Subject: Cutting gantry for plate yards

Hello,

We equip steel fabricators and plate yards, and we need a CNC oxy-fuel cutting gantry with two torches. It runs on floor rails over its own slat table. We expect to install 40 a year.

Our customers cut mild steel plate of 5 to 200 mm, in sheets up to 2.5 by 12 m, and each torch must reach the whole sheet. Plate 200 mm thick may cover the entire table. Mostly the torches cut two equal parts side by side, sometimes only 250 mm apart. Weld preparations up to 45 degrees are wanted on plate of 25 to 100 mm; setting those by hand is fine. Each torch station must carry 20 kg. Moves between cuts should reach 12 m/min.

The torches must light themselves and follow warped plate. If the power fails, no torch may sink. An emergency stop must be in reach on both sides of the gantry.

The machine gets a bay 5.2 m wide and 18 m long, including everything that moves past the rail ends. People step on to the table to free parts, so the plate should lie no more than 500 mm above the floor. Our fitters erect it with a small crane, so no single lift may exceed 800 kg.

A floor duct halfway along the bay brings single-phase 220 V at 16 A, oxygen at 7 bar and propane at 1 bar. Expect sparks, scale, dust and heat all day. The slats get burnt and must be replaceable on site.

Please send us your proposal.

Regards,
Purchasing, plate equipment

# The design

**What the plate asks for**

Plate 200 mm thick weighs 0.2 × 7,850 × 9.81 = 15.4 kPa. Over slats of 3,070 mm and a table of 13,000 mm that is 614 kN, and the table must carry it alone. The gantry meets only its own weight, about 1,050 kg by estimate, and its acceleration. At 0.5 m/s² that takes 525 N. Two concerns remain: keeping a 4 m beam square, and keeping both torches true to each other.

**Rails that the plate cannot disturb**

Rails on the table would save the piers, but a dropped plate would then shift the track. The rails therefore stand on their own concrete piers, 1 m apart, with jack screws for levelling. The table is five modules of 2,600 mm. Slats drop loose into combs, with their top 430 mm above the floor. The inner stringers are 70 × 70 × 4 tube on two legs each, and see about 120 MPa under the full plate; their S235 yields at 235 MPa.

**Keeping a 4 m gauge square**

One drive on one truck would be simpler. Its 525 N would act 2 m from the middle of the mass, and side rollers 1.35 m apart would have to answer with 525 × 2 / 1.35 = 780 N, reversing at every start and stop. Both trucks are driven instead.

Flanged wheels on both rails would need play for the warming beam, and the gantry would wander by it: 4 m of steel grows 1.4 mm over 30 K. The wheels are flat, 250 mm across, and rollers on eccentric bushes do the guiding. Those of the left truck are set against the rail head. Those of the right truck stand 1.5 mm clear on each side. The beam's growth leaves only 0.1 mm of that for errors in the rails' gauge, so these bushes need more eccentricity, and the right drive's slide, which can follow its rack by only 1.5 mm and yield by 1.7 mm, needs more way; how much must be worked out from the gauge tolerance before release.

**A beam that resists twist**

The torches hang 305 mm in front of the beam, so their weight twists it. An open section of the same plates would be several hundred times softer in torsion than a closed box. The box is 250 mm deep, from 8 mm plates and a 10 mm front 300 mm high. Its second moment of area is about 92 × 10⁶ mm⁴, so 100 kg at midspan sags it by 981 × 4,000³ / (48 × 210,000 × 92 × 10⁶) = 0.07 mm.

Welding leaves it bent by more than that, and a 4.2 m weldment does not fit the shop's mill. The guide pads are ground loose, clamped to a setting bar, bedded in 1.5 mm of steel-filled epoxy and screwed down. The beam's feet are levelled on the trucks in 2 mm of the same resin, then bolted and pinned.

**Driving the racks without play**

A 750 W servo turns a 20-tooth, module 2 pinion through 30:1. That gives 3,000 / 30 × π × 40 mm = 12.6 m/min, and 2.4 × 30 × 0.9 / 0.02 = 3.2 kN on each truck. This is far more than acceleration needs. The supply allows a third of it, 1.1 kN, which is still twice the need with the motors' rotors. The ratio is there for speed and inertia: each motor feels its half of the mass, 525 kg, as 525 × 0.02² / 30² = 2.3 kg·cm². The cross drive uses the same ratio and pinion size with 400 W, and gives 1.7 kN, or 0.6 kN as limited.

A fixed pinion needs backlash, and the racks cannot be perfectly straight. Each drive hangs on a small sprung slide. At rated force the travel teeth part with 3,240 × tan 20° = 1.2 kN, or 1.8 kN with an allowance for friction. The spring gives 183 N/mm × 11.5 mm = 2.1 kN. Above that the slide yields 1.7 mm and stops with the teeth still engaged.

**Two torches from one motor**

A second cross servo would let the stations move independently, but equal parts do not need it. The master is driven. A steel band, 40 × 0.15 mm, runs round a sheave at each beam end, and the follower is clamped to it at the chosen spacing. On a 100 mm sheave the band bends at 210,000 × 0.15 / 100 = 315 MPa, or some 340 because so wide a strip is stiffer; a pull of 600 N adds 100 MPa.

Close spacing dictates carriages 160 mm wide. That leaves room for one size 35 block on each guide, not two, which costs some stiffness in yaw.

**Lifting, tilting and lighting**

Each lifter has a 16 × 5 ball screw, belted to a 24 V gear motor. At 0.8 N·m it lifts with 2π × 0.8 × 0.9 / 0.005 = 905 N. A 20 kg load with 5 kg of ram and slide needs 245 N. A ball screw runs back under load, so the motor has a spring brake.

The stroke is 300 mm. At the upper switch the tip stands 229 mm above the slats, 29 mm over the thickest plate. The lower end is set by bevels. The torch swivels 298 mm above its tip, so at 45° the tip rises 87 mm. The lift must therefore be able to go 59 mm below the slat tops at its lower switch.

A capacitive ring round the nozzle measures the height. A small propane pilot with a spark electrode lights the torch.

**Making forty a year**

Forty machines do not repay moulds or casting patterns. Trucks, beam, table and pedestals are laser-cut plate and sawn sections, welded on jigs. Seats are faced before welding, and shims or resin take up the distortion afterwards. The beam's front plate comes in two halves, because the laser's table is shorter than the beam. Wheels and axles are turned; carriage plates, drive slides and lifter plates are milled. Covers and cabinets are sheet steel.

Rails, racks, guides, reducers, servos, ball screws, torches, valves, chains and all electronics but the valve board are bought.

**Bringing power and gas aboard**

Supply enters near mid-bay, so the long drag chain covers only half the travel: 6.9 m plus a half turn of 0.5 m, from 51 links of 150 mm. It lies in a trough behind the left rail, away from the sparks. Two smaller chains behind the beam serve the stations. Each gas has a ball valve, regulator, solenoid valve and manifold on the gantry, and a flashback arrestor at each torch.

Two stop buttons, on the console at the left truck and on the chain tray at the right, cut the servos, lifts and gas valves through one safety relay.

**Erecting and servicing it**

Piers and rails come first, then the table, the trucks, and the beam lowered on to them. Carriages, band, lifters, chains and cabinets follow. Once its cover, two plugs and four screws are off, a travel drive comes out sideways with the truck still on its rail. Each gas line leaves its panel as one stack.

**Check against the brief**

- Sheet of 2.5 × 12 m: met. Each torch has 3,150 mm across between the stops, with the other set close beside it, and 13.6 m along between the travel switches.
- Plate of 5 to 200 mm: table load and lift height met by calculation; cut quality to be tested.
- Bevels to 45° from 25 mm plate: partly met. The torch tilts only sideways, so it bevels edges that run along the rails; for other edges the plate must be turned. The height ring must come off, so height control is lost. Tilted toward the pilot, its burner lies about 12 mm below the tip, and the igniter bar must first be turned a quarter round the barrel, to the front. On the shortest way the pilot's hose would be about 160 mm long, and the turned bar needs about 260; the hose is therefore about 310 long, and the leads have slack too. Short edges of long sheets and warped plate would need a second swivel and another height sensor: do you bevel these?
- Station load of 20 kg: met at the ram, 905 N against 245 N; in the holder, a torch much heavier than this one would depend on the lock screw, so such a torch must be wound down until its head rests on the holder.
- 12 m/min: met, 12.6.
- Torches 250 mm apart: met, 200. At 200 the igniter bar passes the neighbour's valve with only 4 mm to spare.
- Bay: met, 4.61 m wide and about 15.8 m long with the console's overhang and the trough.
- Plate height: met, 430 mm.
- Lifts under 800 kg: met by estimate; the heaviest, a table module with slats and the beam with its guides, are each about 500 kg.
- Supply: electricity met by calculation with limited servos; the current is to be tested. At full load the machine would draw (1,900 + 480) / 0.8 = 2,975 W, which at a power factor of 0.5 is 27 A, so the servos' torque limits are set for good, at the first start-up, to a third of rated torque. They then give 1,900 / 3 = 630 W. With 480 W from the 24 V supply, and a fifth lost on the way, the machine draws 1,110 / 0.8 = 1,390 W; even at a power factor of 0.5 that is 1,390 / 0.5 / 220 = 12.6 A. A third is enough: accelerating the gantry, with as much again for its motors' rotors, takes only 2 × 525 N × 0.2 m/s = 210 W. For the gases it is not shown that 7 bar of oxygen and 1 bar of propane suffice for both torches in 200 mm plate: the pressure lost in hoses, valves and arrestors must be worked out against the nozzles' needs, and the bores enlarged if it is too much.
- Lighting and height following: provided, to be tested.
- Sparks, scale, dust and heat: rail scrapers, wipers, covers and cabinet filters are fitted; their life is to be tested.
- Torch held without power, stops on both sides, loose slats: met. The lift's brake holds 1.4 N·m against 245 × 0.005 / 2π = 0.2 N·m, and both stop buttons are about 1.2 m above the floor.
- Forty a year: met, no made part needs a mould or a casting pattern.

Still open: protection of the torches in a collision is missed, for an upright torch can be driven into the plate if height control fails. Each ram needs a breakaway mount that keeps hold of the torch and trips the emergency stop; its room between close torches has to be worked out. Neither the travel nor the cross axis has a friction brake, and with dead motors they would coast after an emergency stop. Their servo drives therefore short the motors' windings whenever power goes, which brakes them; the stopping distance is to be tested. At full speed the gantry's mass carries ½ × 1,050 × 0.2² = 21 J and the rotors of its two motors about as much again. The end buffers must take both, and the drives' push if a limit switch fails; their rating has still to be checked.

The model that follows does not have the breakaway mounts yet, nor the right truck's extra play. They must be in it before we release it for building.

design.py (build123d, millimetres) builds the pieces and their assembly, and ends with product, the parts list, where each made piece names the folder of its shop programs. Part 1 of 6:

FILE: design.py
"""Floor-rail CNC oxy-fuel cutting gantry with two torch stations, on its rails, over its slat table.

x runs along the beam and y along the rails; the beam's front face lies at y = 0.
"""

import math
from functools import cache
from types import SimpleNamespace

from build123d import *


# ---- Sizes: rails and their supports
GAUGE, RAIL_TOP = 4000, 480
RAIL_H, RAIL_HEAD_W, RAIL_HEAD_H, RAIL_WEB, RAIL_FOOT_W, RAIL_FOOT_T = 130, 56, 30, 16, 114, 10
TRACK_Y, MIDDLE_RAIL_L, END_RAIL_L = 4270, 5000, 5100  # three lengths a side
RAIL_JOINT, TRACK_END = MIDDLE_RAIL_L / 2, MIDDLE_RAIL_L / 2 + END_RAIL_L  # from the track's middle
RAIL_Z = RAIL_TOP - RAIL_H
SUPPORT_PITCH, SUPPORT_COUNT = 1000, 16
PIER_W, PIER_H, PIER_SOCKETS, PIER_SOCKET_L = 250, 255, [(0, -72), (0, 72)], 40
PEDESTAL_FOOT, PEDESTAL, PEDESTAL_WALL = (210, 200, 12), (160, 80), 5
SOLE_W, SOLE_L, SOLE_T, SPANNER_HOLE, ANCHOR_HOLE = 250, 240, 12, 42, 18.5
CLAMP_X, CLAMP_Y, HEEL = 80, 75, (40, 30, 28)
STRAP_BAR, STRAP_T, STRAP_NOSE, STRAP_TAIL, STRAP_SLOT = 30, 12, 52, 22, (-44, 14)  # from its screw
STRAP_TOE, STRAP_RELIEF = (-36, -23), 15  # beyond its toe the nose clears the rising foot
STRAP_HEEL, STRAP_GAP = 12, 1  # only its tail lies on the block, so the screw at 25 N m presses the toe down
JACK_SCREWS = [(-47.5, -25), (47.5, 25)]  # they level the rail before the straps are drawn down
WEB_HOLE_Z = 55  # above the rail's foot
FISH_L, FISH_H, FISH_T, FISH_HOLES = 260, 35, 15, (40, 105)
CAM_Y, CAM_L, CAM_LEG, CAM_WALL, CAM_HOLES, CAM_TOP = TRACK_END - 220, 80, 70, 7, (20, 60), 98
END_STOP_W, END_STOP_H, END_STOP_T, END_STOP_SCREW_X, END_BUFFER_Z = 120, 260, 20, 14, 230
END_STOP_SCREW_Z = RAIL_H - RAIL_HEAD_H / 2
END_BUFFER, CROSS_BUFFER = (50, 30, 10), (30, 20, 8)  # diameter, length, stud

# ---- Sizes: racks and pinions
MODULE, PINION_TEETH, PRESSURE_ANGLE, BACKLASH = 2, 20, 20, 0.12
PINION_R, PINION_FACE, PINION_HUB = MODULE * PINION_TEETH / 2, 24, 34
RACK_BAR, RACK_TEETH, RACK_SCREWS = 25, 300, 5
RACK_L, RACK_PITCH_LINE = RACK_TEETH * math.pi * MODULE, RACK_BAR - MODULE
RACK_HOLES = [round((k + 0.5) * RACK_L / RACK_SCREWS, 1) for k in range(RACK_SCREWS)]
TRAVEL_RACKS, CROSS_RACKS = 8, 2  # lengths, butted in pitch

# ---- Sizes: slat table
TABLE_L, TABLE_COUNT, TABLE_Y = 2600, 5, 3550  # modules
SLAT_L, SLAT_H, SLAT_T, SLAT_PITCH, SLAT_TOP = 3070, 75, 6, 100, 430
TABLE_FRAME_TOP, TABLE_TUBE, TABLE_WALL, TABLE_SIDE_W, TABLE_W = 340, 70, 4, 140, 3180
TABLE_LEG, TABLE_LEG_X, TABLE_LEG_Y, TABLE_FOOT_W, TABLE_FOOT_T = 60, 1556, 1020, 200, 10
INNER_LEG_Y = 750
TABLE_EARTH_X, TABLE_LEAD_X, TABLE_LEAD_D, EARTH_STUD = -1620, -1680, 7, (6, 16)  # a stud on a left foot of each module
COMB_XS, COMB_L, COMB_H, COMB_T, COMB_SLOT = (-1470, -480, 480, 1470), 1240, 80, 3, 6.4
COMB_PATH = [(15, COMB_H), (-15, COMB_H), (-15, 0), (15, 0)]

# ---- Sizes: trucks, from the rail's top under the truck's middle, +x outboard
TRUCK_Y, TRUCK_L, TRUCK_W, TRUCK_T = 240, 1410, 176, 8
TRUCK_LOW, DECK_Z, COLUMN_L, COLUMN_Z, JOINT_T = -30, 355, 590, 525, 19
JOINT_BED_T, PAD_BED_T, AXLE_SHIM_T = 2, 1.5, 1.5  # levelling resin and shims take up what welding has drawn
JOINT_H = 2 * JOINT_T + JOINT_BED_T
TRUCK_IN_X, TRUCK_IN_Y, COLUMN_IN_Y = TRUCK_W / 2 - TRUCK_T, TRUCK_L / 2 - TRUCK_T, COLUMN_L / 2 - TRUCK_T
WING_X, WING_HIGH, WING_LOW, ROOF_T, TRUCK_COVER_T = 195, 328, 295, 4, 2
ROOF_SLOPE = math.degrees(math.atan2(WING_HIGH - WING_LOW, WING_X - TRUCK_W / 2))
COVER_POST, COVER_POST_H, COVER_SCREW_ZS = 20, 310, (25, 155, 285)
COVER_POST_X = WING_X - TRUCK_COVER_T - COVER_POST / 2
SCRAPER_W, SCRAPER_T, SCRAPER_SCREWS = 82, 2, [(-25, 38), (25, 38)]
SCRAPER_PATH = [(-11, 0.3), (0, 11.3), (0, 57)]
JOINT_BOLT_X, JOINT_BOLT_YS, JOINT_DOWEL, JOINT_DOWEL_Y = 55, (-270, 160, 270), 10, 270
JOINT_CABLE_Y, CABLE_HOLE, FOOT_EARTH = 160, 60, (55, 125)
WHEEL_D, WHEEL_W, WHEEL_Y, WHEEL_BEARING = 250, 56, 500, (40, 80, 18)  # bearing 6208
WHEEL_GROOVE, AXLE_GROOVE = (83.5, 2.65), (37.5, 1.85)  # DIN 472 80 x 2.5 and DIN 471 40 x 1.75
AXLE_L, AXLE_END_D, AXLE_COLLAR, AXLE_FLATS, AXLE_FLAT_X, AXLE_BOLT_X = 158, 38, 48, 30, 48, 65
AXLE_BLOCK, AXLE_SEAT_X = (30, 80, 60), 30
BRIDGE_W, BRIDGE_H, BRIDGE_Z, BRIDGE_BOLT_Y, BRIDGE_SHIM_T = 73, 40, 26, 645, 1.5
BRIDGE_X, BRIDGE_Y = TRUCK_IN_X - BRIDGE_SHIM_T, TRUCK_IN_Y - 2 - BRIDGE_W / 2
ROLLER_BEARING, ROLLER_Y, ROLLER_Z = (17, 40, 21), 675, -24  # track roller NUTR17
ROLLER_X = (RAIL_HEAD_W + ROLLER_BEARING[1]) / 2
BUSH_D, BUSH_FLANGE, BUSH_FLANGE_H, TOMMY_HOLE, TOMMY_Z, ECCENTRICITY = 26, 38, 20, 6, 12, 1.5
BUSH_END = 25  # backs the NUTR17's side washer out to 22 across, on the thin side too
BUSH_Z = BRIDGE_Z + BRIDGE_H / 2
BUSH_L = BUSH_Z - ROLLER_Z - ROLLER_BEARING[2]
KEY_HOLE, TOMMY_WINDOW, TOMMY_WINDOW_Y = 14, (92, 18), 636  # behind the cover
STUD_SHANK, STUD_L, STUD_HEAD, STUD_HEAD_H, STUD_FLATS = 88, 112, 24, 6, 19
TRAVEL_SWITCH_Y, TRAVEL_SWITCH_Z = 545, -20
SWITCH_L, SWITCH_W, SWITCH_H, SWITCH_HOLES, SWITCH_GAP = 36, 18, 18, (-12, 12), 2  # steel passes their side

# ---- Sizes: profile rails (width, height, waist, hole, counterbore, its depth) and their blocks
GUIDE_35 = SimpleNamespace(w=34, h=29, waist=25, hole=9, head=14, sink=12, top=55, gap=7.5, block=(112, 80, 70), holes=50, thread=8, deep=12)
GUIDE_15 = SimpleNamespace(w=15, h=15, waist=11, hole=4.5, head=7.5, sink=5.3, top=28, gap=4.3, block=(61, 39, 34), holes=26, thread=4, deep=6)

# ---- Sizes: sprung drives, from the slide's top on the pinion's axis, +x away from the rack
DRIVE_SLIDE_T, DRIVE_BASE_T, DRIVE_RAIL_L, DRIVE_RAIL_HOLES = 15, 16, 136, (-60, 0, 60)
DRIVE_SHOULDER = 2  # the rails lie in grooves and the blocks against a land: shoulders carry the thrust, not screws
DRIVE_RAIL_Z, DRIVE_GROOVE = GUIDE_15.top - DRIVE_SHOULDER, GUIDE_15.w + 0.15
DRIVE_BASE_Z = DRIVE_RAIL_Z - DRIVE_SHOULDER
HORN_GAP, HORN_ROOT_R = 60, 9  # the travel slide reaches its outer blocks by a horn on each side of the spring
TIGHT_MESH = -round(BACKLASH / 2 / math.tan(math.radians(PRESSURE_ANGLE)), 2)  # where both flanks bear
# At rated force the teeth part with 1,820 N (travel) and 970 N (cross), friction included; the springs press with 2,140 and 1,190 N
LUG_T, LUG_W, LUG_H, LUG_SCREW_YS, SPRING_GUIDE_BORE = 12, 50, 50, (-16, 0, 16), 8.2
NOSE_FLANGE, NOSE_BORE, NOSE_BEARING, NOSE_WASHER = 82, 32, (20, 37, 18), (28, 20.1, 2)  # needle bearing NA4904-2RS
# rail_x: the middle of the guide rails; blocks: their blocks, from there. The travel spring acts high above the mesh, and takes two a rail
# follow: how far the slide can go after a rack that draws away; give: how far it can be pushed back
TRAVEL_DRIVE = SimpleNamespace(
    name="Travel", flange=80, pilot=60, circle=70, screw=6, shaft=20, collar=25, key=(6, 40), keyway=2.8,
    nose=10, drop=40, journal=NOSE_BEARING[2] + NOSE_WASHER[2], pinion=45,
    motor_at=(0, 0, 125), motor_way=(0, 0, 1), motor_l=135, motor_shaft=19, motor_pilot=70, motor_circle=90,
    slide=(84, 190), horns=38, bore=43, guide_y=75, rail_x=28, blocks=(-31, 31), lug_x=109, rod=(138, 110), follow=1.5, give=1.7,
    spring=SimpleNamespace(wire=8, outer=48, coils=3.5, free=68.5, fitted=57))
CROSS_DRIVE = SimpleNamespace(
    name="Cross", flange=60, pilot=40, circle=52, screw=5, shaft=16, collar=20, key=(5, 28), keyway=2.3,
    nose=0, drop=15, journal=0, pinion=32,
    motor_at=(62, 0, 122), motor_way=(1, 0, 0), motor_l=105, motor_shaft=14, motor_pilot=50, motor_circle=70,
    slide=(74, 136), horns=0, bore=36, guide_y=50, rail_x=0, blocks=(0,), lug_x=-68, rod=(-26, 90), follow=1.2, give=1.2,
    spring=SimpleNamespace(wire=5.5, outer=33, coils=3, free=45, fitted=37))
REDUCER_RATIO, REDUCER_THREAD_L, REGISTER_DEPTH = 30, 14, 3.5
TRAVEL_PINION_X, TRAVEL_DRIVE_Z = RAIL_WEB / 2 + RACK_PITCH_LINE + PINION_R, 19
TRAVEL_BASE_IN, TRAVEL_BASE_OUT, CROSS_BASE_OUT = -TRUCK_IN_X - TRAVEL_PINION_X, 140, 70
LEDGE_Y, LEDGE_W, LEDGE_H, LEDGE_BOLT_XS = 110, 25, 27, (-117, 100)  # LEDGE_Y: its outer side
COVER_POST_YS = (LEDGE_Y + COVER_POST / 2, TRUCK_IN_Y - COVER_POST / 2)

# ---- Sizes: beam
BEAM_L, BEAM_H, BEAM_FRONT_T = GAUGE + TRUCK_W, 300, 10
BEAM_Z = RAIL_TOP + COLUMN_Z + JOINT_H
BEAM_PLATE_W, BEAM_T = 240, 8
BEAM_D, BEAM_DECK_Z = BEAM_FRONT_T + BEAM_PLATE_W, BEAM_Z + BEAM_PLATE_W + 2 * BEAM_T
DIAPHRAGM_T, DIAPHRAGM_PITCH, DIAPHRAGM_COUNT, DIAPHRAGM_HOLE = 6, 480, 8, 150
GUIDE_L, GUIDE_PITCH, GUIDE_SCREWS, GUIDE_ZS, PAD_W, PAD_T = 3860, 100, 39, (1115, 1285), 50, 10
PAD_SHOULDER_W, PAD_SHOULDER_H = 8.8, 4  # as ground
PAD_EDGE = -GUIDE_35.w / 2 - PAD_SHOULDER_W
PAD_SCREW_XS, PAD_COUNTERSINK = range(-1950, 1951, 300), 14  # under the guides
GUIDE_HOLES = [(k - (GUIDE_SCREWS - 1) / 2) * GUIDE_PITCH for k in range(GUIDE_SCREWS)]
CROSS_RACK_Z, CROSS_DRIVE_Z = 1330, 1365  # behind the front plate's lip
CROSS_PINION_Y = BEAM_FRONT_T + RACK_PITCH_LINE + PINION_R
CROSS_REACH, LEAST_SPACING = 1675, 200  # each torch goes this far from the middle
CROSS_STOP_T, CROSS_STOP_Y, CROSS_STOP_Z, CROSS_SWITCH_Y = 12, 95, 1324, 57
CROSS_FLAG, CROSS_FLAG_SCREWS = (25, 10, 22), [(-7, 0), (7, 0)]
CROSS_FLAG_Z = CROSS_STOP_Z + SWITCH_GAP + (SWITCH_W + CROSS_FLAG[1]) / 2
TRAY_L, TRAY_W, TRAY_H, TRAY_WALL, TRAY_TOP, TRAY_HOLE, TRAY_CABLE_XS = 4400, 100, 80, 3, 1237, 30, (-1450, 2000)
ARM_TUBE, ARM_WALL, ARM_L, ARM_XS, ARM_SCREW_YS = 50, 5, 460, (-1850, -1400, -912, -512), (490, 670)
GUSSET = 100

# ---- Sizes: steel band
BAND_W, BAND_T, BAND_Z = 40, 0.15, sum(GUIDE_ZS) / 2  # a sheave is 667 thicknesses across: 340 MPa of bending, and 100 from a pull of 600 N
SHEAVE_X, SHEAVE_Y, SHEAVE_D, SHEAVE_FLANGE, SHEAVE_H = 2055, 35, 100, 106, 46
SHEAVE_BEARING, SHEAVE_GROOVE = (20, 42, 12), (44.5, 1.85)  # bearing 6004 and DIN 472 42 x 1.75
FORK_H, FORK_BLOCK_T, FORK_BLOCK = 114, 25, (-20, 23, -47, 20)  # the block's x and y, from the axle
TENSION_Z, SPACER_D, SPACER_BORE = (FORK_H - FORK_BLOCK_T) / 2, 26, SHEAVE_BEARING[0] + 0.25
BAND_BRACKET_T, BAND_BRACKET_H, BAND_WINDOW_Y, BAND_BRACKET_SCREWS = 12, 132, 95, [(115, -40), (115, 40)]

# ---- Sizes: stations; heights from the lifter's underside
STATION_XS, STATION_Z = (-610, 1120), 1016
CARRIAGE_W, CARRIAGE_H, CARRIAGE_T = 160, 506, 15
CARRIAGE_BACK = -PAD_T - GUIDE_35.top
CARRIAGE_FACE = CARRIAGE_BACK - CARRIAGE_T
BAND_CLAMP_X, BAND_CLAMP_W, BAND_CLAMP_H, BAND_JAW_T, BAND_SCREW_SINK = 65, 30, 75, 10, 4.5
BAND_CLAMP_SCREWS, BAND_PAD_SCREWS = [(6, -29), (6, 29)], [(-7, -12), (-7, 12)]
BAND_PAD_L = SHEAVE_Y - SHEAVE_D / 2 - BAND_T - CARRIAGE_BACK
CHEEK_T, CHEEK_SCREW_ZS = 10, (360, 480)
CHEEK_X = (CHEEK_T - CARRIAGE_W) / 2
HOOD_T, HOOD_LOW, HOOD_KNEE, HOOD_TAIL = 1.5, 334, (125, 419), (245, 440)
HOOD_PATH = [(CARRIAGE_W / 2, HOOD_LOW), (CARRIAGE_W / 2, CARRIAGE_H), (CHEEK_T + 0.5 - CARRIAGE_W / 2, CARRIAGE_H)]
HOOD_RESTS = [(y, CARRIAGE_H - HOOD_T - 3.5) for y in (-40, 120)]  # the hood's free edge lies on two screw heads
CROSS_BASE_Z, BRACE_T = CROSS_DRIVE_Z + DRIVE_BASE_Z + DRIVE_BASE_T / 2 - STATION_Z, 12
CROSS_BASE_XS, CROSS_BASE_YS = (-45, 45), (-40, 95)  # its screws, in the carriage plate and at its sides
SPACING_ROD_D, SPACING_ROD_L, SPACING_ROD_HOLE, ROD_COUNTERSINK = 20, LEAST_SPACING - CHEEK_T - CROSS_BUFFER[1], 20, 18
CHAIN_ARM_T, CHAIN_ARM_W, CHAIN_ARM_X, CHAIN_ARM_SCREW_YS = 5, 90, -40, (160, 230)
HEIGHT_BOX, HEIGHT_BOX_AT, HEIGHT_BOX_SCREWS = (180, 100, 24), (-10, 420), [(-40, 35), (75, 35)]  # leaves the spacing buffer 13.8 of stroke
HEIGHT_BOX_PORT_Z = 430
LIFTER_W, LIFTER_H, LIFTER_D, LIFTER_SHEET = 124, 497, 120, 1.5
LIFTER_PATH = [(-0.5, LIFTER_H), (-LIFTER_D, LIFTER_H), (-LIFTER_D, 0)]
LIFTER_COVER_ZS, HOSE_POST_AT = (40, 330), (40, -105)

# ---- Sizes: inside the lifter, y from the back plate's face
LIFTER_PLATE_W, LIFTER_PLATE_H, LIFTER_PLATE_T = 120.6, 494, 10
LIFTER_SCREWS = [(-26.5, 35), (26.5, 35), (-45, 470), (15.5, 400)]
LIFTER_CABLE_AT, LIFTER_CABLE_HOLE, LEAD_HOLE, LEAD_Y = (-25, 478), 20, 8, -12
LIFT_STROKE, LIFT_DOWN = 300, 225
LIFT_RAIL_X, LIFT_RAIL_L, LIFT_RAIL_Z, LIFT_RAIL_HOLES, LIFT_BLOCK_ZS = 40, 428, 229, range(-180, 181, 60), (-31, 31)
LIFT_SWITCH_X, LIFT_SWITCH_ZS = SWITCH_GAP + (GUIDE_15.block[2] + SWITCH_W) / 2 - LIFT_RAIL_X, (34.5, 423.5)  # the left guide blocks trip them 6 before the stop rings
SCREW_Y, SCREW_D, SCREW_LEAD, SCREW_THREAD_L, SCREW_JOURNAL_L, LOCK_NUT_H = -53, 16, 5, 437, 24, 7
FOOT_T, FOOT_D, STOP_RING = 12, 106, (28, 18, 12)
FOOT_RING = (42, 28, STOP_RING[2])  # the lower stop stands on the foot, round the bearing's seat
HEAD_Z, HEAD_T, HEAD_OUTLINE, SHELF_SCREW_XS = 446, 18.8, [(-35, 0), (-35, -80), (10, -80), (58, -44), (58, 0)], (-25, 0, 25)
HEAD_BEARING, FOOT_BEARING, BEARING_CAP_T, BEARING_CAP_X = (12, 28, 8), (10, 26, 8), 3, 22  # bearings 6001 and 6000
BEARING_PROUD = 0.2  # the cap seats on the head's bearings, not on the head
LIFT_SLIDE, LIFT_SLIDE_RIB, LIFT_SLIDE_STEP = (119, 50, 110), 42, 16  # stepped on both sides of the ram's rib, to pass the motor
LIFT_SLIDE_Z = FOOT_T + STOP_RING[2] + LIFT_SLIDE[2] / 2 + LIFT_DOWN
NUT_D, NUT_L, NUT_FLANGE, NUT_FLATS, NUT_FLANGE_T, NUT_CIRCLE = 28, 40, 48, 40, 10, 38  # DIN 69051 flange
LIFT_MOTOR_D, LIFT_MOTOR_L, LIFT_MOTOR_BOSS, LIFT_MOTOR_CIRCLE, LIFT_SHAFT, LIFT_SHAFT_L, LIFT_SHAFT_FLAT = 36, 120, 20, 28, 8, 25, 3.5
PULLEY_D, PULLEY_FLANGE, PULLEY_FLANGE_T, PULLEY_FACE, PULLEY_HUB, PULLEY_HUB_L = 22.16, 26, 1, 10.5, 16, 7.5  # HTD 3M, 24 teeth
PULLEY_L = PULLEY_HUB_L + PULLEY_FACE + 2 * PULLEY_FLANGE_T
BELT_W, BELT_T, BELT_CENTRES, BELT_ANGLE = 9, 1.2, 52.5, -39  # the motor hangs beside the screw
LIFT_MOTOR_AT = (BELT_CENTRES * math.cos(math.radians(BELT_ANGLE)), SCREW_Y + BELT_CENTRES * math.sin(math.radians(BELT_ANGLE)))
MOTOR_PLATE_T, MOTOR_PLATE_SCREWS = 4, [(45, -14), (45, -36)]
MOTOR_PLATE_OUTLINE = [(31, -5), (31, -70), (23, -78), (23, -104), (59, -104), (59, -5)]
RAM_W, RAM_T, RAM_TOP, RAM_SCREWS = 40, 20, 35, [(x, z) for x in (-12, 12) for z in (-40, 20)]
RAM_Y = -GUIDE_15.top - LIFT_SLIDE[1]

# ---- Sizes: torch, from the nozzle's tip
TORCH_Y, TIP_Z, TORCH_D = -305, 590, 32
TORCH_INLET_Z, TORCH_INLETS = 425, {"preheat": (-13, -8), "fuel": (13, -8), "cutting": (0, 18)}
ARRESTOR_L, CUT_VALVE_L, CUT_COIL_Z, HOSE_TAIL_L, INLET_THREAD_L = 66, 56, 38, 50, 11
TEE_BRANCH_Z, TEE_BRANCH_L, TEE_THREAD_L, PILOT_ARRESTOR_L, PILOT_VALVE_L = 26, 13, 8, 50, 120
HOLDER_Z, HOLDER_H, HOLDER, BARREL_TOP = 298, 45, (-26, 44, -24, 42), 324
TORCH_MODULE, TORCH_TEETH, TORCH_BACKLASH, HANDWHEEL_X = 1, 18, 0.1, 28
TORCH_PINION_R = TORCH_MODULE * TORCH_TEETH / 2
TORCH_RACK_W, TORCH_RACK_Z, TORCH_RACK_TEETH, RACK_WAY = 8, 252, range(-14, 8), (8.2, 20.5)
HOLDER_BUSH, PINION_ROOM, TORCH_PINION_FACE, PINION_END_PLAY = (21, 15, 15), 29.5, 14, 0.25
TORCH_PINION_D, TORCH_PINION_TAIL, TORCH_PINION_NECK, TORCH_PINION_END = 12, 12, 16, 34  # from the teeth
HANDWHEEL_D, HANDWHEEL_NECK, HANDWHEEL_PIN, HANDWHEEL_PIN_Z = 55, 16, (4, 20), 8
TORCH_LOCK, TORCH_LOCK_Z = (6, 12, 24, 5), 10  # DIN 653: thread, length, head, its height
DRAG_Z, DRAG_BORE, DRAG_PAD_L = 14, 8.5, 5  # a pad presses the barrel with 160 N, which holds twice the torch's weight
DRAG_SPRING = SimpleNamespace(wire=1.6, outer=8.2, coils=4, free=15.3, fitted=12.5)
DETENT_R, DETENT_D, DETENT_L, DETENT_BALL, DETENT_DIMPLE = 13.5, 12, 16, 10, 6  # finds the upright again
BEVEL_TICKS, BEVEL_TICK_W, BEVEL_TICK_DEPTH = [7.5 * k for k in range(-6, 7)], 1.5, 0.3
BEVEL_TICK_RS = (20, 22, 24.5)  # where they start, and where the short and the long ones end
ARM_PIN, ARM_PIN_R = (4, 12), 12
HOLDER_ARM_D, HOLDER_ARM_L = 36, CARRIAGE_FACE - LIFTER_PLATE_T + RAM_Y - RAM_T - TORCH_Y - HOLDER[3]
RAM_SPAN = STATION_Z + LIFT_SLIDE_Z - TIP_Z - HOLDER_Z  # from the holder's screw up to the slide's middle
IGNITION_Z, IGNITION_H, IGNITION_SCREWS = 34, 26, [(-13, 0), (13, 0)]
RING_D, RING_BORE, RING_T, STEM_X, STEM_D, STEM_L = 72, 48, 3, -44, 6, 285
COLLAR_D, COLLAR_T, COLLAR_ARM_W, STEM_CLAMP_Z, STEM_CLAMP_END = 54, 15, 24, 232, -58
IGNITER_BAR_Z, IGNITER_BAR_END, PILOT_X, PLUG_X = 145, 126, 97, 65
PILOT_D, PILOT_WALL, PILOT_TOP, PILOT_DROP, PILOT_R, PILOT_BEND, PILOT_END = 10, 1.5, 223, 121, 30, 48, 30  # its flame passes the nozzle's tip
MIXER_D, MIXER_SEAT, MIXER_L, MIXER_SPIGOT_L = 18, 13, 23, 16  # from the tube's top
MIXER_ROOM, AIR_HOLE, AIR_HOLE_Z, PILOT_JET = (9, 15), 5, 8, 0.3  # at 1 bar the jet passes 0.03 g of propane a second, 1.3 kW
PILOT_VALVE_Z = PILOT_TOP + MIXER_L + MIXER_SPIGOT_L
BURNER_D, BURNER_L, BURNER_SEAT, BURNER_CUP = 16, 22, 8, (12, 10)  # the flame holds in the cup
ELECTRODE_D, SPARK_GAP = 2.5, 3.75

# ---- Sizes: drag chains
# end_x, end_y, end_z: from an end bracket's pivot to its screws and its sole
CROSS_CHAIN = SimpleNamespace(name="Chain", pitch=72, h=56, w=90, pin=22, bends=(-1, 30), screw=5, end_x=70, end_y=28, end_z=30)
TRAVEL_CHAIN = SimpleNamespace(name="Travel chain", pitch=150, h=74, w=110, pin=28, bends=(-1, 56), screw=6, end_x=85, end_y=35, end_z=39)
CHAIN_Y, CHAIN_SOLE_T = 301, 5
CHAIN_LINKS, CHAIN_WAYS, CHAIN_ANCHOR_XS = (33, 32), (-1, 1), (-440, 315)
CHAIN_TOP_Z = STATION_Z + CARRIAGE_H + CHAIN_ARM_T + CROSS_CHAIN.end_z
CHAIN_DROP = CHAIN_TOP_Z - TRAY_TOP - CROSS_CHAIN.end_z
CHAIN_PIVOTS = {"chain 1": (3, 11, 18), "chain 2": (16, 3, 8), "travel chain": (51, 30, 32)}

# ---- Sizes: the way of mains and gas on to the gantry, behind the left rail
TROUGH_OUT, TROUGH_W, TROUGH_H, TROUGH_T, TROUGH_COUNT = 290, 154, 60, 2, 8
TROUGH_X, TROUGH_L = -GAUGE / 2 - TROUGH_OUT, SUPPORT_PITCH - 4
TROUGH_PATH = [(-TROUGH_W / 2, TROUGH_H), (-TROUGH_W / 2, 0), (TROUGH_W / 2, 0), (TROUGH_W / 2, TROUGH_H)]
BEARER_L, BEARER_W, BEARER_T, BEARER_SCREWS, BEARER_ANCHOR_X = 240, 60, 12, (128, 34), 100
TRAVEL_LINKS, TRAVEL_CHAIN_R, TRAVEL_ANCHOR_Y, FLOOR_CLAMP_Y, FLOOR_DUCT_Y = 51, 160, 4920, 4750, 4120
TRAVEL_ANCHOR_Z = BEARER_T + TROUGH_T + TRAVEL_CHAIN.end_z
SKID_T, SKID_YS, SKID_PATH = 4, (500, 2500, 4500), [(70, -15), (30, 0), (-30, 0), (-70, -15)]  # before the track's middle
SKID_Z = TRAVEL_ANCHOR_Z + 2 * TRAVEL_CHAIN_R - TRAVEL_CHAIN.end_z
DUCT_TUBE, DUCT_WALL, DUCT_XS = 60, 4, (-2170, ARM_XS[2] + ARM_TUBE / 2)
DUCT_Y, DUCT_Z = BEAM_D + ARM_L + DUCT_TUBE / 2, BEAM_Z + ARM_TUBE - DUCT_TUBE / 2
TOW_W, TOW_T, TOW_KNEE, TOW_FOOT_L, TOW_FOOT_T, TOW_SCREW_Y = 120, 10, 80, 60, 8, 35
TOW_BOLT_XS, TOW_CLAMP_ZS = (-2150, -2050), (550, 890)
TOW_Y, TOW_Z = DUCT_Y + DUCT_TUBE / 2, TRAVEL_ANCHOR_Z + 2 * TRAVEL_CHAIN_R + TRAVEL_CHAIN.end_z + TOW_FOOT_T
HOSE_CLAMP, HOSE_CLAMP_SCREW_X = (108, 30, 60), 47
SUPPLY_LINES = {"mains": (-30, 11), "fuel": (-10, 16), "preheat": (10, 16), "cutting": (30, 16)}  # lane, diameter
DUCT_LANES = {"fuel": (-16, 15), "preheat": (0, 0), "cutting": (-16, -15)}

# ---- Sizes: console, from the middle of its underside below the face
SHEET = 2
POST_TUBE, POST_WALL, POST_Y, POST_RISE, POST_LEAN = 80, 3, -362, 189, 26
POST_FOOT, POST_FOOT_SCREWS = (150, 180, 8), [(x, y) for x in (-60, 60) for y in (-75, 75)]
POST_HEAD, POST_HEAD_SCREWS, POST_HEAD_Y = (220, 130, 6), [(x, y) for x in (-95, 95) for y in (-45, 45)], 13
CONSOLE_W, CONSOLE_H, CONSOLE_D, CONSOLE_RAKE, CONSOLE_SWIVEL, CONSOLE_FLOOR_T = 396, 540, 154, 9, 30, 4
DESK_D, DESK_BACK_Z, DESK_FRONT_Z = 124, 118, 54
DESK_SLOPE = math.degrees(math.atan2(DESK_BACK_Z - DESK_FRONT_Z, DESK_D))
CONSOLE_SLOPES = [((CONSOLE_H - DESK_BACK_Z) * math.tan(math.radians(CONSOLE_RAKE)), CONSOLE_H), (0, DESK_BACK_Z), (-DESK_D, DESK_FRONT_Z)]
CONSOLE_PATH = [(CONSOLE_D - SHEET, CONSOLE_H - 24), (CONSOLE_D - SHEET, CONSOLE_H), *CONSOLE_SLOPES, (-DESK_D, 0)]
CONSOLE_SIDE = [(CONSOLE_D, 0), (CONSOLE_D, CONSOLE_H), *CONSOLE_PATH[2:]]
CONSOLE_FLOOR_PATH = [(SHEET - DESK_D, 0), (CONSOLE_D - SHEET, 0), (CONSOLE_D - SHEET, 34)]
CONSOLE_BACK_SCREWS = [(x, z) for x in (-160, 160) for z in (24, CONSOLE_H - 15)]
CONSOLE_LOUVRES = [(100, z) for z in range(150, 440, 28)]
CNC_PANEL, CNC_CUTOUT, CNC_BODY_D, CNC_RISE = (322, 404, 8), (282, 352), 60, 210
CNC_SCREWS = [(x, z) for x in (-149, 149) for z in (-165, 165)]
CNC_SCREEN, CNC_SCREEN_ROOM, CNC_SCREEN_Z, CNC_KEYS_Z, CNC_KEYS_SUNK = (214, 152), 1.5, 88, -105, 3
CNC_KEY_BLOCKS = [((0, 48), 8, 1, 24), ((-78, -12), 4, 5, 14), ((87, -12), 3, 5, 14), ((9, 6), 3, 3, 14), ((9, -48), 3, 1, 14)]  # middle, columns, rows, a key's width
DESK_BUTTONS = [(-140, 20), (-90, 20)]
DESK_TOGGLES = [(x, y) for x in (-5, 38, 142) for y in (15, -28)]
BUTTON_HOLE, TRAY_STOP_HOLE, TOGGLE_HOLE = 22.3, 22.5, 12.3  # IEC 60947-5-1 panel holes, cut and drilled, and an M12 bush
STOP_BUTTON_AT, TRAY_STOP_X, STOP_BODY_L = (100, 200), 2150, 45  # on the console's outer side, and on the chain tray at the right truck
LOUVRE = (80, 14, 6)

# ---- Sizes: cabinet, from the middle of its front wall's lower edge
CABINET_X, CABINET_Y, CABINET_W, CABINET_D, CABINET_H = -1724, 450, 831, 266, 725
CABINET_PATH = [(CABINET_D - SHEET, CABINET_H - 24), (CABINET_D - SHEET, CABINET_H), (0, CABINET_H), (0, 0), (CABINET_D - SHEET, 0), (CABINET_D - SHEET, 24)]
CABINET_LOUVRES = [(CABINET_D / 2, z) for z in range(320, 580, 28)]
CABINET_DOOR_SCREWS = [(x, z) for x in (-380, 0, 380) for z in (15, CABINET_H - 15)]
DOOR_W, DOOR_H, JAMB_W, GASKET_W, GASKET_T = 806, CABINET_H - 6, 33, 19, 3  # the shut door squeezes the gasket to 2
HINGE_D, HINGE_L, HINGE_LUG, HINGE_PIN, HINGE_ZS = 12, 30, 8, (7, 22), (130, 595)
GROMMET_HOLE, GROMMET_Z, GROMMET_XS = 60, 102, (-GAUGE / 2 - CABINET_X, TRAY_CABLE_XS[0] - CABINET_X)
GEAR_PLATE, GEAR_PLATE_Z, GEAR_BOSS_D, GEAR_BOSS_L = (760, 510), 425, 16, 15
CABLE_CLAMPS = [(x, 45) for x in GROMMET_XS]
FLOOR_EARTH, BACK_EARTH, PLATE_EARTH = (-340, 190), (-300, 70), (320, -225)
GEAR_PLATE_SCREWS = [(x, z) for x in (-360, 360) for z in (-235, 235)]
SERVO_DRIVES_AT, SERVO_DRIVE, FILTER_AT, FILTER = [(-280, 130), (-190, 130), (-100, 130)], (60, 165, 160), (10, 130), (60, 120, 50)
DIN_Z, DIN_L, DIN_SCREW_XS = -125, 660, (-320, 0, 320)  # EN 60715 top-hat rail 35 x 7.5
DIN_GEAR = {"Breaker": (280, (36, 85, 70)), "Contactor": (200, (45, 80, 85)), "Power supply": (100, (85, 125, 125)), "DC contactor": (20, (45, 80, 85)),
            "Fuse block": (-32, (50, 70, 55)), "Terminal strip": (-160, (200, 60, 45)), "Safety relay": (-295, (45, 99, 114))}
BOARD, BOARD_AT, BOARD_STANDOFF = (160, 100, 1.6), (220, 130), 12
BOARD_HOLES = [(x, y) for x in (-75, 0, 75) for y in (-45, 45)]
BOARD_CHANNEL_XS, BOARD_TERMINAL_Y, BOARD_SUPPLY_AT = range(-55, 56, 22), 44, (-74, 28)
FAN_AT, FAN_HOLES, ISOLATOR_AT, ISOLATOR_HOLES, INLET_AT, INLET_HOLES, INLET_D = (CABINET_D / 2, 446), 105, (150, 230), 36, (150, 100), 56, 44
MAT, MAT_PLATE_T, MAT_SCREWS, MAT_STANDOFF, FAN_BORE = (160, 310, 8), 1.5, (136, 280), (7.1, 4, 10), 114
CONNECTOR_L = 140

# ---- Sizes: gas panel, from the middle of its front's lower edge
GAS_X, GAS_W, GAS_H, GAS_D, GAS_FOOT_D = -712, 496, 750, 55, 250
GAS_PATH = [(GAS_D, GAS_H), (0, GAS_H), (0, 0), (GAS_FOOT_D, 0)]
GAS_LINES = {"fuel": -150, "preheat": 0, "cutting": 150}
GAUGE_Z, GAUGE_BEZEL, GAUGE_CASE, GAUGE_CIRCLE = 676, 82, 63, 74
REGULATOR_Z, REGULATOR_NECK, REGULATOR_L, BALL_VALVE_L, GAS_STACK_Y, GAS_VALVE_L = 479, 30, 56, 72, 32, 56
GAS_WINDOW = (-90, 150, 180, 290)
MANIFOLD, MANIFOLD_PORT_X, MANIFOLD_BORE = (80, 25, 40), 16, 8
G14, G14_PITCH = 13.16, 1.337  # ISO 228 G1/4

# ---- Sizes: fasteners, by thread
CLEARANCE = {3: 3.4, 4: 4.5, 5: 5.5, 6: 6.6, 8: 9, 10: 11, 12: 13.5, 16: 17.5, 20: 22}
COUNTERBORE = {4: 8, 5: 10, 6: 11, 8: 15}
CAP_HEAD = {3: (5.5, 2.5), 4: (7, 3), 5: (8.5, 4), 6: (10, 5), 8: (13, 6), 10: (16, 8), 12: (18, 10), 16: (24, 14)}  # diameter, key
BUTTON_HEAD = {3: (5.7, 1.65, 2), 4: (7.6, 2.2, 2.5), 6: (10.5, 3.3, 4), 8: (14, 4.4, 5)}  # diameter, height, key
HEXAGON = {6: (10, 4, 5.2), 8: (13, 5.3, 6.8), 10: (16, 6.4, 8.4), 12: (18, 7.5, 10.8), 16: (24, 10, 14.8), 20: (30, 12.5, 18)}  # flats, head, nut
WASHER_M6, WASHER_M16 = (12, 6.4, 1.6), (30, 17, 3)
CLINCH_NUT = {3: (4.2, 6.3, 1.5), 4: (5.4, 7.9, 2), 6: (8.7, 11, 4)}  # hole, body, height
RIVET_NUT = {5: (7, 12), 8: (11, 17)}  # hole, length
LOCKED = ", thread lock"  # ends the name of a screw that is set with it

UP, DOWN, RIGHT, LEFT, BACK, FRONT = (0, 0, 1), (0, 0, -1), (1, 0, 0), (-1, 0, 0), (0, 1, 0), (0, -1, 0)
ORIGIN, SIDES, CUT = (0, 0, 0), (-1, 1), Mode.SUBTRACT
SIDEWAYS = (CABINET_W, 0, 0)  # out of a folded shell whose sides are not yet on
STANDING = (Align.CENTER, Align.CENTER, Align.MIN)


# ==== Features: each adds to, or cuts from, the part that is being built


def facing(point, way, across=None):
    """The place at a point whose z runs along way, and whose x runs along across."""
    return Plane(Vector(point), across or (BACK if abs(way[0]) == 1 else RIGHT), way).location


def grid(width, height):
    return [(sx * width / 2, sy * height / 2) for sx in SIDES for sy in SIDES]


def on_circle(diameter, angles=(45, 135, 225, 315)):
    return [(diameter / 2 * math.cos(math.radians(a)), diameter / 2 * math.sin(math.radians(a))) for a in angles]


def spaced(pitch, count):
    return [(k - (count - 1) / 2) * pitch for k in range(count)]


def symmetric(half):
    return [*half, *[(-u, v) for u, v in reversed(half)]]


def block(x0, x1, y0, y1, z0, z1, mode=Mode.ADD):
    with Locations(((x0 + x1) / 2, (y0 + y1) / 2, (z0 + z1) / 2)):
        Box(abs(x1 - x0), abs(y1 - y0), abs(z1 - z0), mode=mode)


def pad(width, height, thickness, radius=0, at=ORIGIN, way=UP, mode=Mode.ADD):
    """A rectangle about a point, with round corners, extruded along way."""
    with BuildSketch(Plane(facing(at, way))) as section:
        RectangleRounded(width, height, radius) if radius else Rectangle(width, height)
    extrude(section.sketch, thickness, dir=way, mode=mode)


def slab(outline, thickness, plane=Plane.XY, mode=Mode.ADD):
    with BuildSketch(plane) as section:
        Polygon(*outline, align=None)
    extrude(section.sketch, thickness, dir=plane.z_dir, mode=mode)


def hexagon(flats, z0, z1, mode=Mode.ADD):
    slab(on_circle(flats / math.cos(math.pi / 6), range(0, 360, 60)), z1 - z0, Plane.XY.offset(z0), mode)


def turned(profile, mode=Mode.ADD):
    """A closed profile of (diameter, z), revolved about z."""
    with BuildSketch(Plane.XZ) as section:
        Polygon(*[(d / 2, z) for d, z in profile], align=None)
    revolve(section.sketch, Axis.Z, mode=mode)


def rods(diameter, length, points=(ORIGIN,), way=UP, mode=Mode.ADD):
    with Locations(*[facing(point, way) for point in points]):
        Cylinder(diameter / 2, length, align=STANDING, mode=mode)


def holes(diameter, depth, points=(ORIGIN,), way=UP):
    rods(diameter, depth, points, way, CUT)


def pointed_hole(diameter, depth, point, way):
    """A blind hole that ends in the drill's point."""
    mouth = Plane(Vector(point), z_dir=way)
    with BuildSketch(Plane(mouth.origin, mouth.x_dir, -mouth.y_dir)) as half:
        Polygon((0, 0), (diameter / 2, 0), (diameter / 2, depth), (0, depth + 0.3 * diameter), align=None)
    revolve(half.sketch, Axis(point, way), mode=CUT)


def counterbores(thread, depth, points, way, sink=None):
    """Clearance holes for cap screws whose heads lie below the face at the points."""
    holes(CLEARANCE[thread], depth, points, way)
    holes(COUNTERBORE[thread], sink or thread + 0.5, points, way)


def seat(diameter, depth, point, way):
    """A bore with a lead-in at its mouth."""
    holes(diameter, depth, [point], way)
    with Locations(facing(point, way)):
        Cone(diameter / 2 + 0.5, diameter / 2, 0.5, align=STANDING, mode=CUT)


def box_tube(width, height, wall, length, z=0):
    """EN 10219 hollow section along z."""
    pad(width, height, length, 2 * wall, (0, 0, z))
    pad(width - 2 * wall, height - 2 * wall, length, wall, (0, 0, z), mode=CUT)


def folded(path, thickness, length, plane):
    """Sheet that lies to the left of a path in the plane, bent at an inside radius of one thickness."""
    outer = [Vector(point) for point in path]
    normals = [Vector(a.Y - b.Y, b.X - a.X).normalized() for a, b in zip(outer, outer[1:])]
    pairs = list(zip([normals[0], *normals], [*normals, normals[-1]]))
    inner = [point + (m + n) * (thickness / (1 + m.dot(n))) for point, (m, n) in zip(outer, pairs)]
    with BuildSketch(plane) as section:
        Polygon(*[(point.X, point.Y) for point in outer + inner[::-1]], align=None)
        for a, b, (m, n) in list(zip(outer, inner, pairs))[1:-1]:
            wide, tight = (a, b) if m.cross(n).Z > 0 else (b, a)
            fillet(section.vertices().sort_by_distance(tight)[0], thickness)
            fillet(section.vertices().sort_by_distance(wide)[0], 2 * thickness)
    extrude(section.sketch, length, dir=plane.z_dir)


def louvres(points):
    """Punched hoods on a sheet that lies on z = 0, open toward -y."""
    length, width, height = LOUVRE
    for z, mode in ((SHEET, Mode.ADD), (0, CUT)):
        with Locations(*[Pos(x - length / 2, y + width / 2, z) * Rot(90, 0, 0) for x, y in points]):
            Wedge(length, height, width, height, width, length - height, width, align=Align.MIN, mode=mode)


# ==== Standard parts


def shank(thread, length):
    turned([(0, 0), (thread, 0), (thread, 0.5 - length), (thread - 1, -length), (0, -length)])


@cache
def make_cap_screw(thread, length):
    head, key = CAP_HEAD[thread]
    with BuildPart() as screw:
        shank(thread, length)
        turned([(0, 0), (head, 0), (head, 0.9 * thread), (0.9 * head, thread), (0, thread)])
        hexagon(key, 0.45 * thread, thread, CUT)
    return screw.part


@cache
def make_button_screw(thread, length):
    head, height, key = BUTTON_HEAD[thread]
    with BuildPart() as screw:
        shank(thread, length)
        turned([(0, 0), (head, 0), (head, 0.2 * height), (0.8 * head, 0.65 * height), (0.5 * head, height), (0, height)])
        hexagon(key, 0.3 * height, height, CUT)
    return screw.part


@cache
def make_countersunk_screw(thread, length):
    with BuildPart() as screw:
        shank(thread, length)
        turned([(0, 0), (2.24 * thread, 0), (thread, -0.62 * thread), (0, -0.62 * thread)])
        hexagon(0.625 * thread, -0.45 * thread, 0, CUT)
    return screw.part


@cache
def make_hex_bolt(thread, length):
    with BuildPart() as bolt:
        shank(thread, length)
        hexagon(HEXAGON[thread][0], 0, HEXAGON[thread][1])
    return bolt.part


@cache
def make_nut(thread, flats=None, height=None):
    flats, height = flats or HEXAGON[thread][0], height or HEXAGON[thread][2]
    with BuildPart() as nut:
        hexagon(flats, 0, height)
        holes(thread, height)
    return nut.part


@cache
def make_clinch_nut(thread):
    hole, body, height = CLINCH_NUT[thread]
    with BuildPart() as nut:
        turned([(thread, -0.9), (hole, -0.9), (hole, 0), (body, 0), (body, height), (thread, height)])
    return nut.part


@cache
def make_clinch_stud(thread, length):
    with BuildPart() as stud:
        turned([(0, 0), (thread, 0), (thread, length - 0.6), (thread - 1.2, length), (0, length)])
    return stud.part


def make_rivet_nut(thread):
    hole, length = RIVET_NUT[thread]
    return make_ring(hole, thread, length)


@cache
def make_set_screw(thread, length):
    with BuildPart() as screw:
        shank(thread, length)
        hexagon(thread / 2, -thread / 2, 0, CUT)
    return screw.part


@cache
def make_threaded_rod(thread, length):
    with BuildPart() as rod:
        rods(thread, length, way=DOWN)
    return rod.part


def fluted_disc(diameter, low, high):
    turned([(0, low), (diameter - 2, low), (diameter, low + 1), (diameter, high - 1), (diameter - 2, high), (0, high)])
    holes(diameter / 12, high - low, [(x, y, low) for x, y in on_circle(1.03 * diameter, range(10, 360, 20))])


@cache
def make_knurled_screw(thread, length, head, height):
    with BuildPart() as screw:
        shank(thread, length)
        fluted_disc(head, 0, height)
    return screw.part


@cache
def make_ring(outside, bore, height):
    """Washers, sleeves and springs."""
    with BuildPart() as ring:
        rods(outside, height)
        holes(bore, height)
    return ring.part


def make_inner_ring(bore, outside, width):
    return make_ring(bore + 0.32 * (outside - bore), bore, width)


def make_outer_ring(bore, outside, width, narrower=0):
    with BuildPart() as ring:
        rods(outside, width - narrower, [(0, 0, narrower / 2)])
        holes(bore + 0.32 * (outside - bore) + 0.06, width)
    return ring.part


@cache
def make_circlip(groove, thickness, width):
    """Sprung into its groove, thinning toward the lugs. width is positive on a shaft, negative in a bore."""
    eyes = [(s * 1.3 * width, -math.sqrt((groove / 2 + 0.75 * width) ** 2 - (1.3 * width) ** 2)) for s in SIDES]
    with BuildPart() as clip:
        rods(groove, thickness)
        rods(groove + 1.6 * width, thickness, [(0, 0.2 * width)], mode=Mode.ADD if width > 0 else CUT)
        rods(1.4 * abs(width), thickness, eyes)
        if width > 0:
            holes(groove, thickness)
        holes(0.55 * abs(width), thickness, eyes)
        block(-0.65 * width, 0.65 * width, -groove, 0, 0, thickness, CUT)
    return clip.part


@cache
def make_spring_pin(diameter, length):
    with BuildPart() as pin:
        rods(diameter + 0.06, length)  # 0.5 over its size when free
        chamfer(pin.edges().filter_by(GeomType.CIRCLE), 0.08 * diameter)
        holes(0.6 * diameter, length)
        block(0, diameter, -0.05 * diameter, 0.05 * diameter, 0, length, CUT)
    return pin.part


@cache
def make_buffer(diameter, length, stud):
    with BuildPart() as buffer:
        rods(diameter, length)
        fillet(buffer.edges().sort_by(Axis.Z)[-1], 3)
        shank(stud, 1.5 * stud)
    return buffer.part


@cache
def make_limit_switch():
    with BuildPart() as switch:
        pad(SWITCH_L, SWITCH_W, SWITCH_H, 2)
        holes(4, 12, [(x, 0) for x in SWITCH_HOLES])
    return switch.part


def guide_section(size, play):
    w, n, h = size.w / 2 + play, size.waist / 2 + play, size.h
    return symmetric([(w, 0), (w, 0.45 * h), (n, 0.58 * h), (n, 0.68 * h), (w, 0.8 * h), (w, 0.95 * h + play), (w - 0.05 * h, h + play)])


def make_profile_rail(size, length, xs):
    with BuildPart() as rail:
        slab(guide_section(size, 0), length, Plane.YZ.offset(-length / 2))
        with Locations(*[(x, 0, size.h) for x in xs]):
            CounterBoreHole(size.hole / 2, size.head / 2, size.sink, size.h)
    return rail.part


def make_guide_block(size):
    length, steel, width = size.block
    with BuildPart() as runner:
        pad(steel, width, size.top - size.gap, at=(0, 0, size.gap))
        pad(length, width - 1, size.top - size.gap - 1, at=(0, 0, size.gap))  # end caps with wipers
        slab(guide_section(size, 0.03), length, Plane.YZ.offset(-length / 2), CUT)
        holes(size.thread, size.deep, [(x, y, size.top) for x, y in grid(size.holes, size.holes)], DOWN)
    return runner.part

# ==== Rails and their supports


@cache
def make_pier():
    with BuildPart() as pier:
        pad(PIER_W, PIER_W, PIER_H)
        holes(16, PIER_SOCKET_L, [(x, y, PIER_H) for x, y in PIER_SOCKETS], DOWN)
    return pier.part


@cache
def make_pedestal_foot():
    with BuildPart() as foot:
        pad(*PEDESTAL_FOOT)
        holes(ANCHOR_HOLE, PEDESTAL_FOOT[2], PIER_SOCKETS)
    return foot.part


@cache
def make_pedestal():
    with BuildPart() as pedestal:
        box_tube(*PEDESTAL, PEDESTAL_WALL, RAIL_Z - SOLE_T - PIER_H - PEDESTAL_FOOT[2])
    return pedestal.part


@cache
def make_sole_plate():
    """A socket reaches the anchor bolts through it."""
    with BuildPart() as sole:
        pad(SOLE_W, SOLE_L, SOLE_T, 3)
        holes(SPANNER_HOLE, SOLE_T, PIER_SOCKETS)
    return sole.part


@cache
def make_heel_block():
    with BuildPart() as heel:
        pad(*HEEL)
        holes(12, HEEL[2])
    return heel.part


@cache
def make_rail_clamp():
    """A slotted strap: its tail lies on the heel block, its toe on the rail's foot."""
    half, (toe_in, toe_out), (slot_in, slot_out) = STRAP_BAR / 2, STRAP_TOE, STRAP_SLOT
    with BuildPart() as strap:
        block(-STRAP_NOSE, STRAP_TAIL, -half, half, RAIL_FOOT_T, HEEL[2] + STRAP_T)
        block(toe_out, STRAP_TAIL, -half, half, 0, HEEL[2], CUT)
        block(toe_out, STRAP_HEEL, -half, half, 0, HEEL[2] + STRAP_GAP, CUT)
        block(-STRAP_NOSE, toe_in, -half, half, 0, STRAP_RELIEF, CUT)
        pad(slot_out - slot_in, CLEARANCE[12], HEEL[2] + STRAP_T, 6, ((slot_in + slot_out) / 2, 0), mode=CUT)
    return strap.part


def jack_screws():
    return [(x, y + dy) for y in spaced(SUPPORT_PITCH, SUPPORT_COUNT) for x, dy in JACK_SCREWS]


def fish_screws():
    return [k * RAIL_JOINT + s * y for k, s in grid(2, 2) for y in FISH_HOLES]


def rack_screws(lengths):
    return [k * RACK_L + y for k in range(-lengths // 2, lengths // 2) for y in RACK_HOLES]


def floor_rail(start, end):
    """A length between two places along the track, drilled for the rack, the fishplates and the jack screws."""
    foot, web, head, neck = RAIL_FOOT_W / 2, RAIL_WEB / 2, RAIL_HEAD_W / 2, RAIL_H - RAIL_HEAD_H
    half = [(foot, 0), (foot, RAIL_FOOT_T), (foot - 15, RAIL_FOOT_T), (web + 5, 19), (web, 25), (web, neck), (head, neck), (head, RAIL_H - 2), (head - 2, RAIL_H)]
    slab(symmetric(half), end - start, Plane.XZ.offset(-end))
    holes(CLEARANCE[8], RAIL_WEB, [(-web, y, neck - RACK_BAR / 2) for y in rack_screws(TRAVEL_RACKS) if start < y < end], RIGHT)
    holes(CLEARANCE[10], RAIL_WEB, [(-web, y, WEB_HOLE_Z) for y in fish_screws() if start < y < end], RIGHT)
    holes(10, RAIL_FOOT_T, [(x, y) for x, y in jack_screws() if start < y < end])


def make_middle_rail():
    with BuildPart() as rail:
        floor_rail(-RAIL_JOINT, RAIL_JOINT)
    return rail.part


def make_floor_rail():
    """The length at each end of the track."""
    with BuildPart() as rail:
        floor_rail(RAIL_JOINT, TRACK_END)
        holes(CLEARANCE[8], RAIL_WEB, [(-RAIL_WEB / 2, CAM_Y + y, WEB_HOLE_Z) for y in CAM_HOLES], RIGHT)
        holes(12, 30, [(s * END_STOP_SCREW_X, TRACK_END, END_STOP_SCREW_Z) for s in SIDES], FRONT)
    return rail.part


def rack_outline(module, tip, start, end, middles):
    """A bar from x = 0 to the tips of its teeth, which stand at the middles along y."""
    pitch, lean = math.pi * module, math.tan(math.radians(PRESSURE_ANGLE))
    root, tip_half, root_half = tip - 2.25 * module, pitch / 4 - module * lean, pitch / 4 + 1.25 * module * lean
    tooth = [(root, -root_half), (tip, -tip_half), (tip, tip_half), (root, root_half)]
    return [(0, start), (root, start), *[(x, middle + y) for middle in middles for x, y in tooth], (root, end), (0, end)]


def make_rack(lengths):
    end = lengths * RACK_L / 2
    with BuildPart() as rack:
        slab(rack_outline(MODULE, RACK_BAR, -end, end, spaced(math.pi * MODULE, lengths * RACK_TEETH)), RACK_BAR, Plane.XY.offset(-RACK_BAR / 2))
        holes(8, 14, [(0, y) for y in rack_screws(lengths)], RIGHT)
    return rack.part


@cache
def make_fishplate():
    with BuildPart() as plate:
        pad(FISH_L, FISH_H, FISH_T)
        holes(10, FISH_T, [(s * x, 0) for s in SIDES for x in FISH_HOLES])
    return plate.part


@cache
def make_limit_flag():
    with BuildPart() as flag:
        block(0, CAM_LEG, 0, CAM_L, 0, CAM_LEG)
        block(CAM_WALL, CAM_LEG, 0, CAM_L, CAM_WALL, CAM_LEG, CUT)
        holes(8, CAM_WALL, [(0, y, CAM_TOP - WEB_HOLE_Z) for y in CAM_HOLES], RIGHT)
    return flag.part


@cache
def make_end_stop():
    with BuildPart() as stop:
        pad(END_STOP_W, END_STOP_H, END_STOP_T, 10, (0, END_STOP_H / 2))
        holes(CLEARANCE[12], END_STOP_T, [(s * END_STOP_SCREW_X, END_STOP_SCREW_Z) for s in SIDES])
        holes(END_BUFFER[2], END_STOP_T, [(0, END_BUFFER_Z)])
    return stop.part


# ==== Slat table


@cache
def make_table_foot():
    with BuildPart() as foot:
        pad(TABLE_FOOT_W, TABLE_FOOT_W, TABLE_FOOT_T, 5)
    return foot.part


@cache
def make_table_leg():
    with BuildPart() as leg:
        box_tube(TABLE_LEG, TABLE_LEG, TABLE_WALL, TABLE_FRAME_TOP - TABLE_TUBE - TABLE_FOOT_T)
    return leg.part


@cache
def make_table_side():
    with BuildPart() as side:
        box_tube(TABLE_SIDE_W, TABLE_TUBE, TABLE_WALL, TABLE_L - 4, 2 - TABLE_L / 2)
    return side.part


@cache
def make_table_bearer():
    length = TABLE_W - 2 * TABLE_SIDE_W
    with BuildPart() as bearer:
        box_tube(TABLE_TUBE, TABLE_TUBE, TABLE_WALL, length, -length / 2)
    return bearer.part


@cache
def make_table_stringer():
    """Carries a comb from bearer to bearer, on two legs: 120 MPa under plate 200 thick"""
    length = TABLE_L - 4 - 2 * TABLE_TUBE
    with BuildPart() as stringer:
        box_tube(TABLE_TUBE, TABLE_TUBE, TABLE_WALL, length, -length / 2)
    return stringer.part


@cache
def make_slat_comb():
    floor = SLAT_TOP - SLAT_H - TABLE_FRAME_TOP
    with BuildPart() as comb:
        folded(COMB_PATH, COMB_T, COMB_L, Plane.XZ.offset(-COMB_L / 2))
        with Locations((0, 0, floor)), GridLocations(0, SLAT_PITCH, 1, TABLE_L // SLAT_PITCH // 2):
            Box(40, COMB_SLOT, COMB_H, align=STANDING, mode=CUT)
    return comb.part


@cache
def make_slat():
    with BuildPart() as slat:
        pad(SLAT_L, SLAT_T, SLAT_H)
    return slat.part


# ==== Trucks


def truck_side():
    deck = DECK_Z - TRUCK_T
    slab(symmetric([(TRUCK_IN_Y, TRUCK_LOW), (TRUCK_IN_Y, deck), (COLUMN_IN_Y, deck), (COLUMN_IN_Y, COLUMN_Z)]), TRUCK_T)
    holes(CLEARANCE[20], TRUCK_T, [(s * BRIDGE_BOLT_Y, BRIDGE_Z) for s in SIDES])


@cache
def make_truck_inner_side():
    with BuildPart() as side:
        truck_side()
        holes(CLEARANCE[4], TRUCK_T, [(s * TRAVEL_SWITCH_Y + y, TRAVEL_SWITCH_Z) for s in SIDES for y in SWITCH_HOLES])
    return side.part


@cache
def make_truck_outer_side():
    shelf = TRAVEL_DRIVE_Z + DRIVE_BASE_Z + DRIVE_BASE_T + LEDGE_H
    with BuildPart() as side:
        truck_side()
        slab(symmetric([(LEDGE_Y, TRUCK_LOW), (LEDGE_Y, shelf), (55, shelf), (55, 290), (40, 305)]), TRUCK_T, mode=CUT)  # the drive's window
        for s in SIDES:  # a key frees the outer eccentric and a tommy bar turns it
            holes(KEY_HOLE, TRUCK_T, [(s * ROLLER_Y, BRIDGE_Z)])
            pad(*TOMMY_WINDOW, TRUCK_T, 4, (s * TOMMY_WINDOW_Y, BUSH_Z + TOMMY_Z), mode=CUT)
    return side.part


@cache
def make_truck_end():
    half = TRUCK_W / 2
    with BuildPart() as end:
        slab([(-half, TRUCK_LOW), (WING_X, TRUCK_LOW), (WING_X, WING_LOW), (half, WING_HIGH), (half, DECK_Z), (-half, DECK_Z)], TRUCK_T)
        pad(RAIL_HEAD_W + 16, 2 * (4 - TRUCK_LOW), TRUCK_T, 4, (0, TRUCK_LOW), mode=CUT)
        holes(6, TRUCK_T, SCRAPER_SCREWS)
    return end.part


@cache
def make_truck_deck():
    with BuildPart() as deck:
        pad(TRUCK_W, TRUCK_IN_Y - COLUMN_IN_Y, TRUCK_T)
    return deck.part


@cache
def make_console_deck():
    post = TRUCK_Y - POST_Y - (TRUCK_IN_Y + COLUMN_IN_Y) / 2
    with BuildPart() as deck:
        pad(TRUCK_W, TRUCK_IN_Y - COLUMN_IN_Y, TRUCK_T)
        holes(8, TRUCK_T, [(x, post + y) for x, y in POST_FOOT_SCREWS])
        holes(CABLE_HOLE, TRUCK_T, [(0, post)])
    return deck.part


@cache
def make_column_end():
    with BuildPart() as end:
        pad(TRUCK_W, COLUMN_Z - DECK_Z, TRUCK_T)
    return end.part


@cache
def make_column_cap():
    """Drilled alike toward both ends, so that a truck serves either rail."""
    with BuildPart() as cap:
        pad(TRUCK_W, COLUMN_L, JOINT_T)
        holes(16, JOINT_T, [point for y in JOINT_BOLT_YS[1:] for point in grid(2 * JOINT_BOLT_X, 2 * y)])
        holes(JOINT_DOWEL, JOINT_T, [(0, s * JOINT_DOWEL_Y) for s in SIDES])
        holes(CABLE_HOLE, JOINT_T, [(0, s * JOINT_CABLE_Y) for s in SIDES])
    return cap.part


@cache
def make_truck_roof():
    with BuildPart() as roof:
        block(ROOF_T * math.tan(math.radians(ROOF_SLOPE)), math.hypot(WING_X - TRUCK_W / 2, WING_HIGH - WING_LOW), -TRUCK_IN_Y, TRUCK_IN_Y, -ROOF_T, 0)
    return roof.part


@cache
def make_cover_post():
    with BuildPart() as post:
        pad(COVER_POST, COVER_POST, COVER_POST_H)
        holes(6, COVER_POST, [(COVER_POST / 2, 0, z) for z in COVER_SCREW_ZS], LEFT)
    return post.part
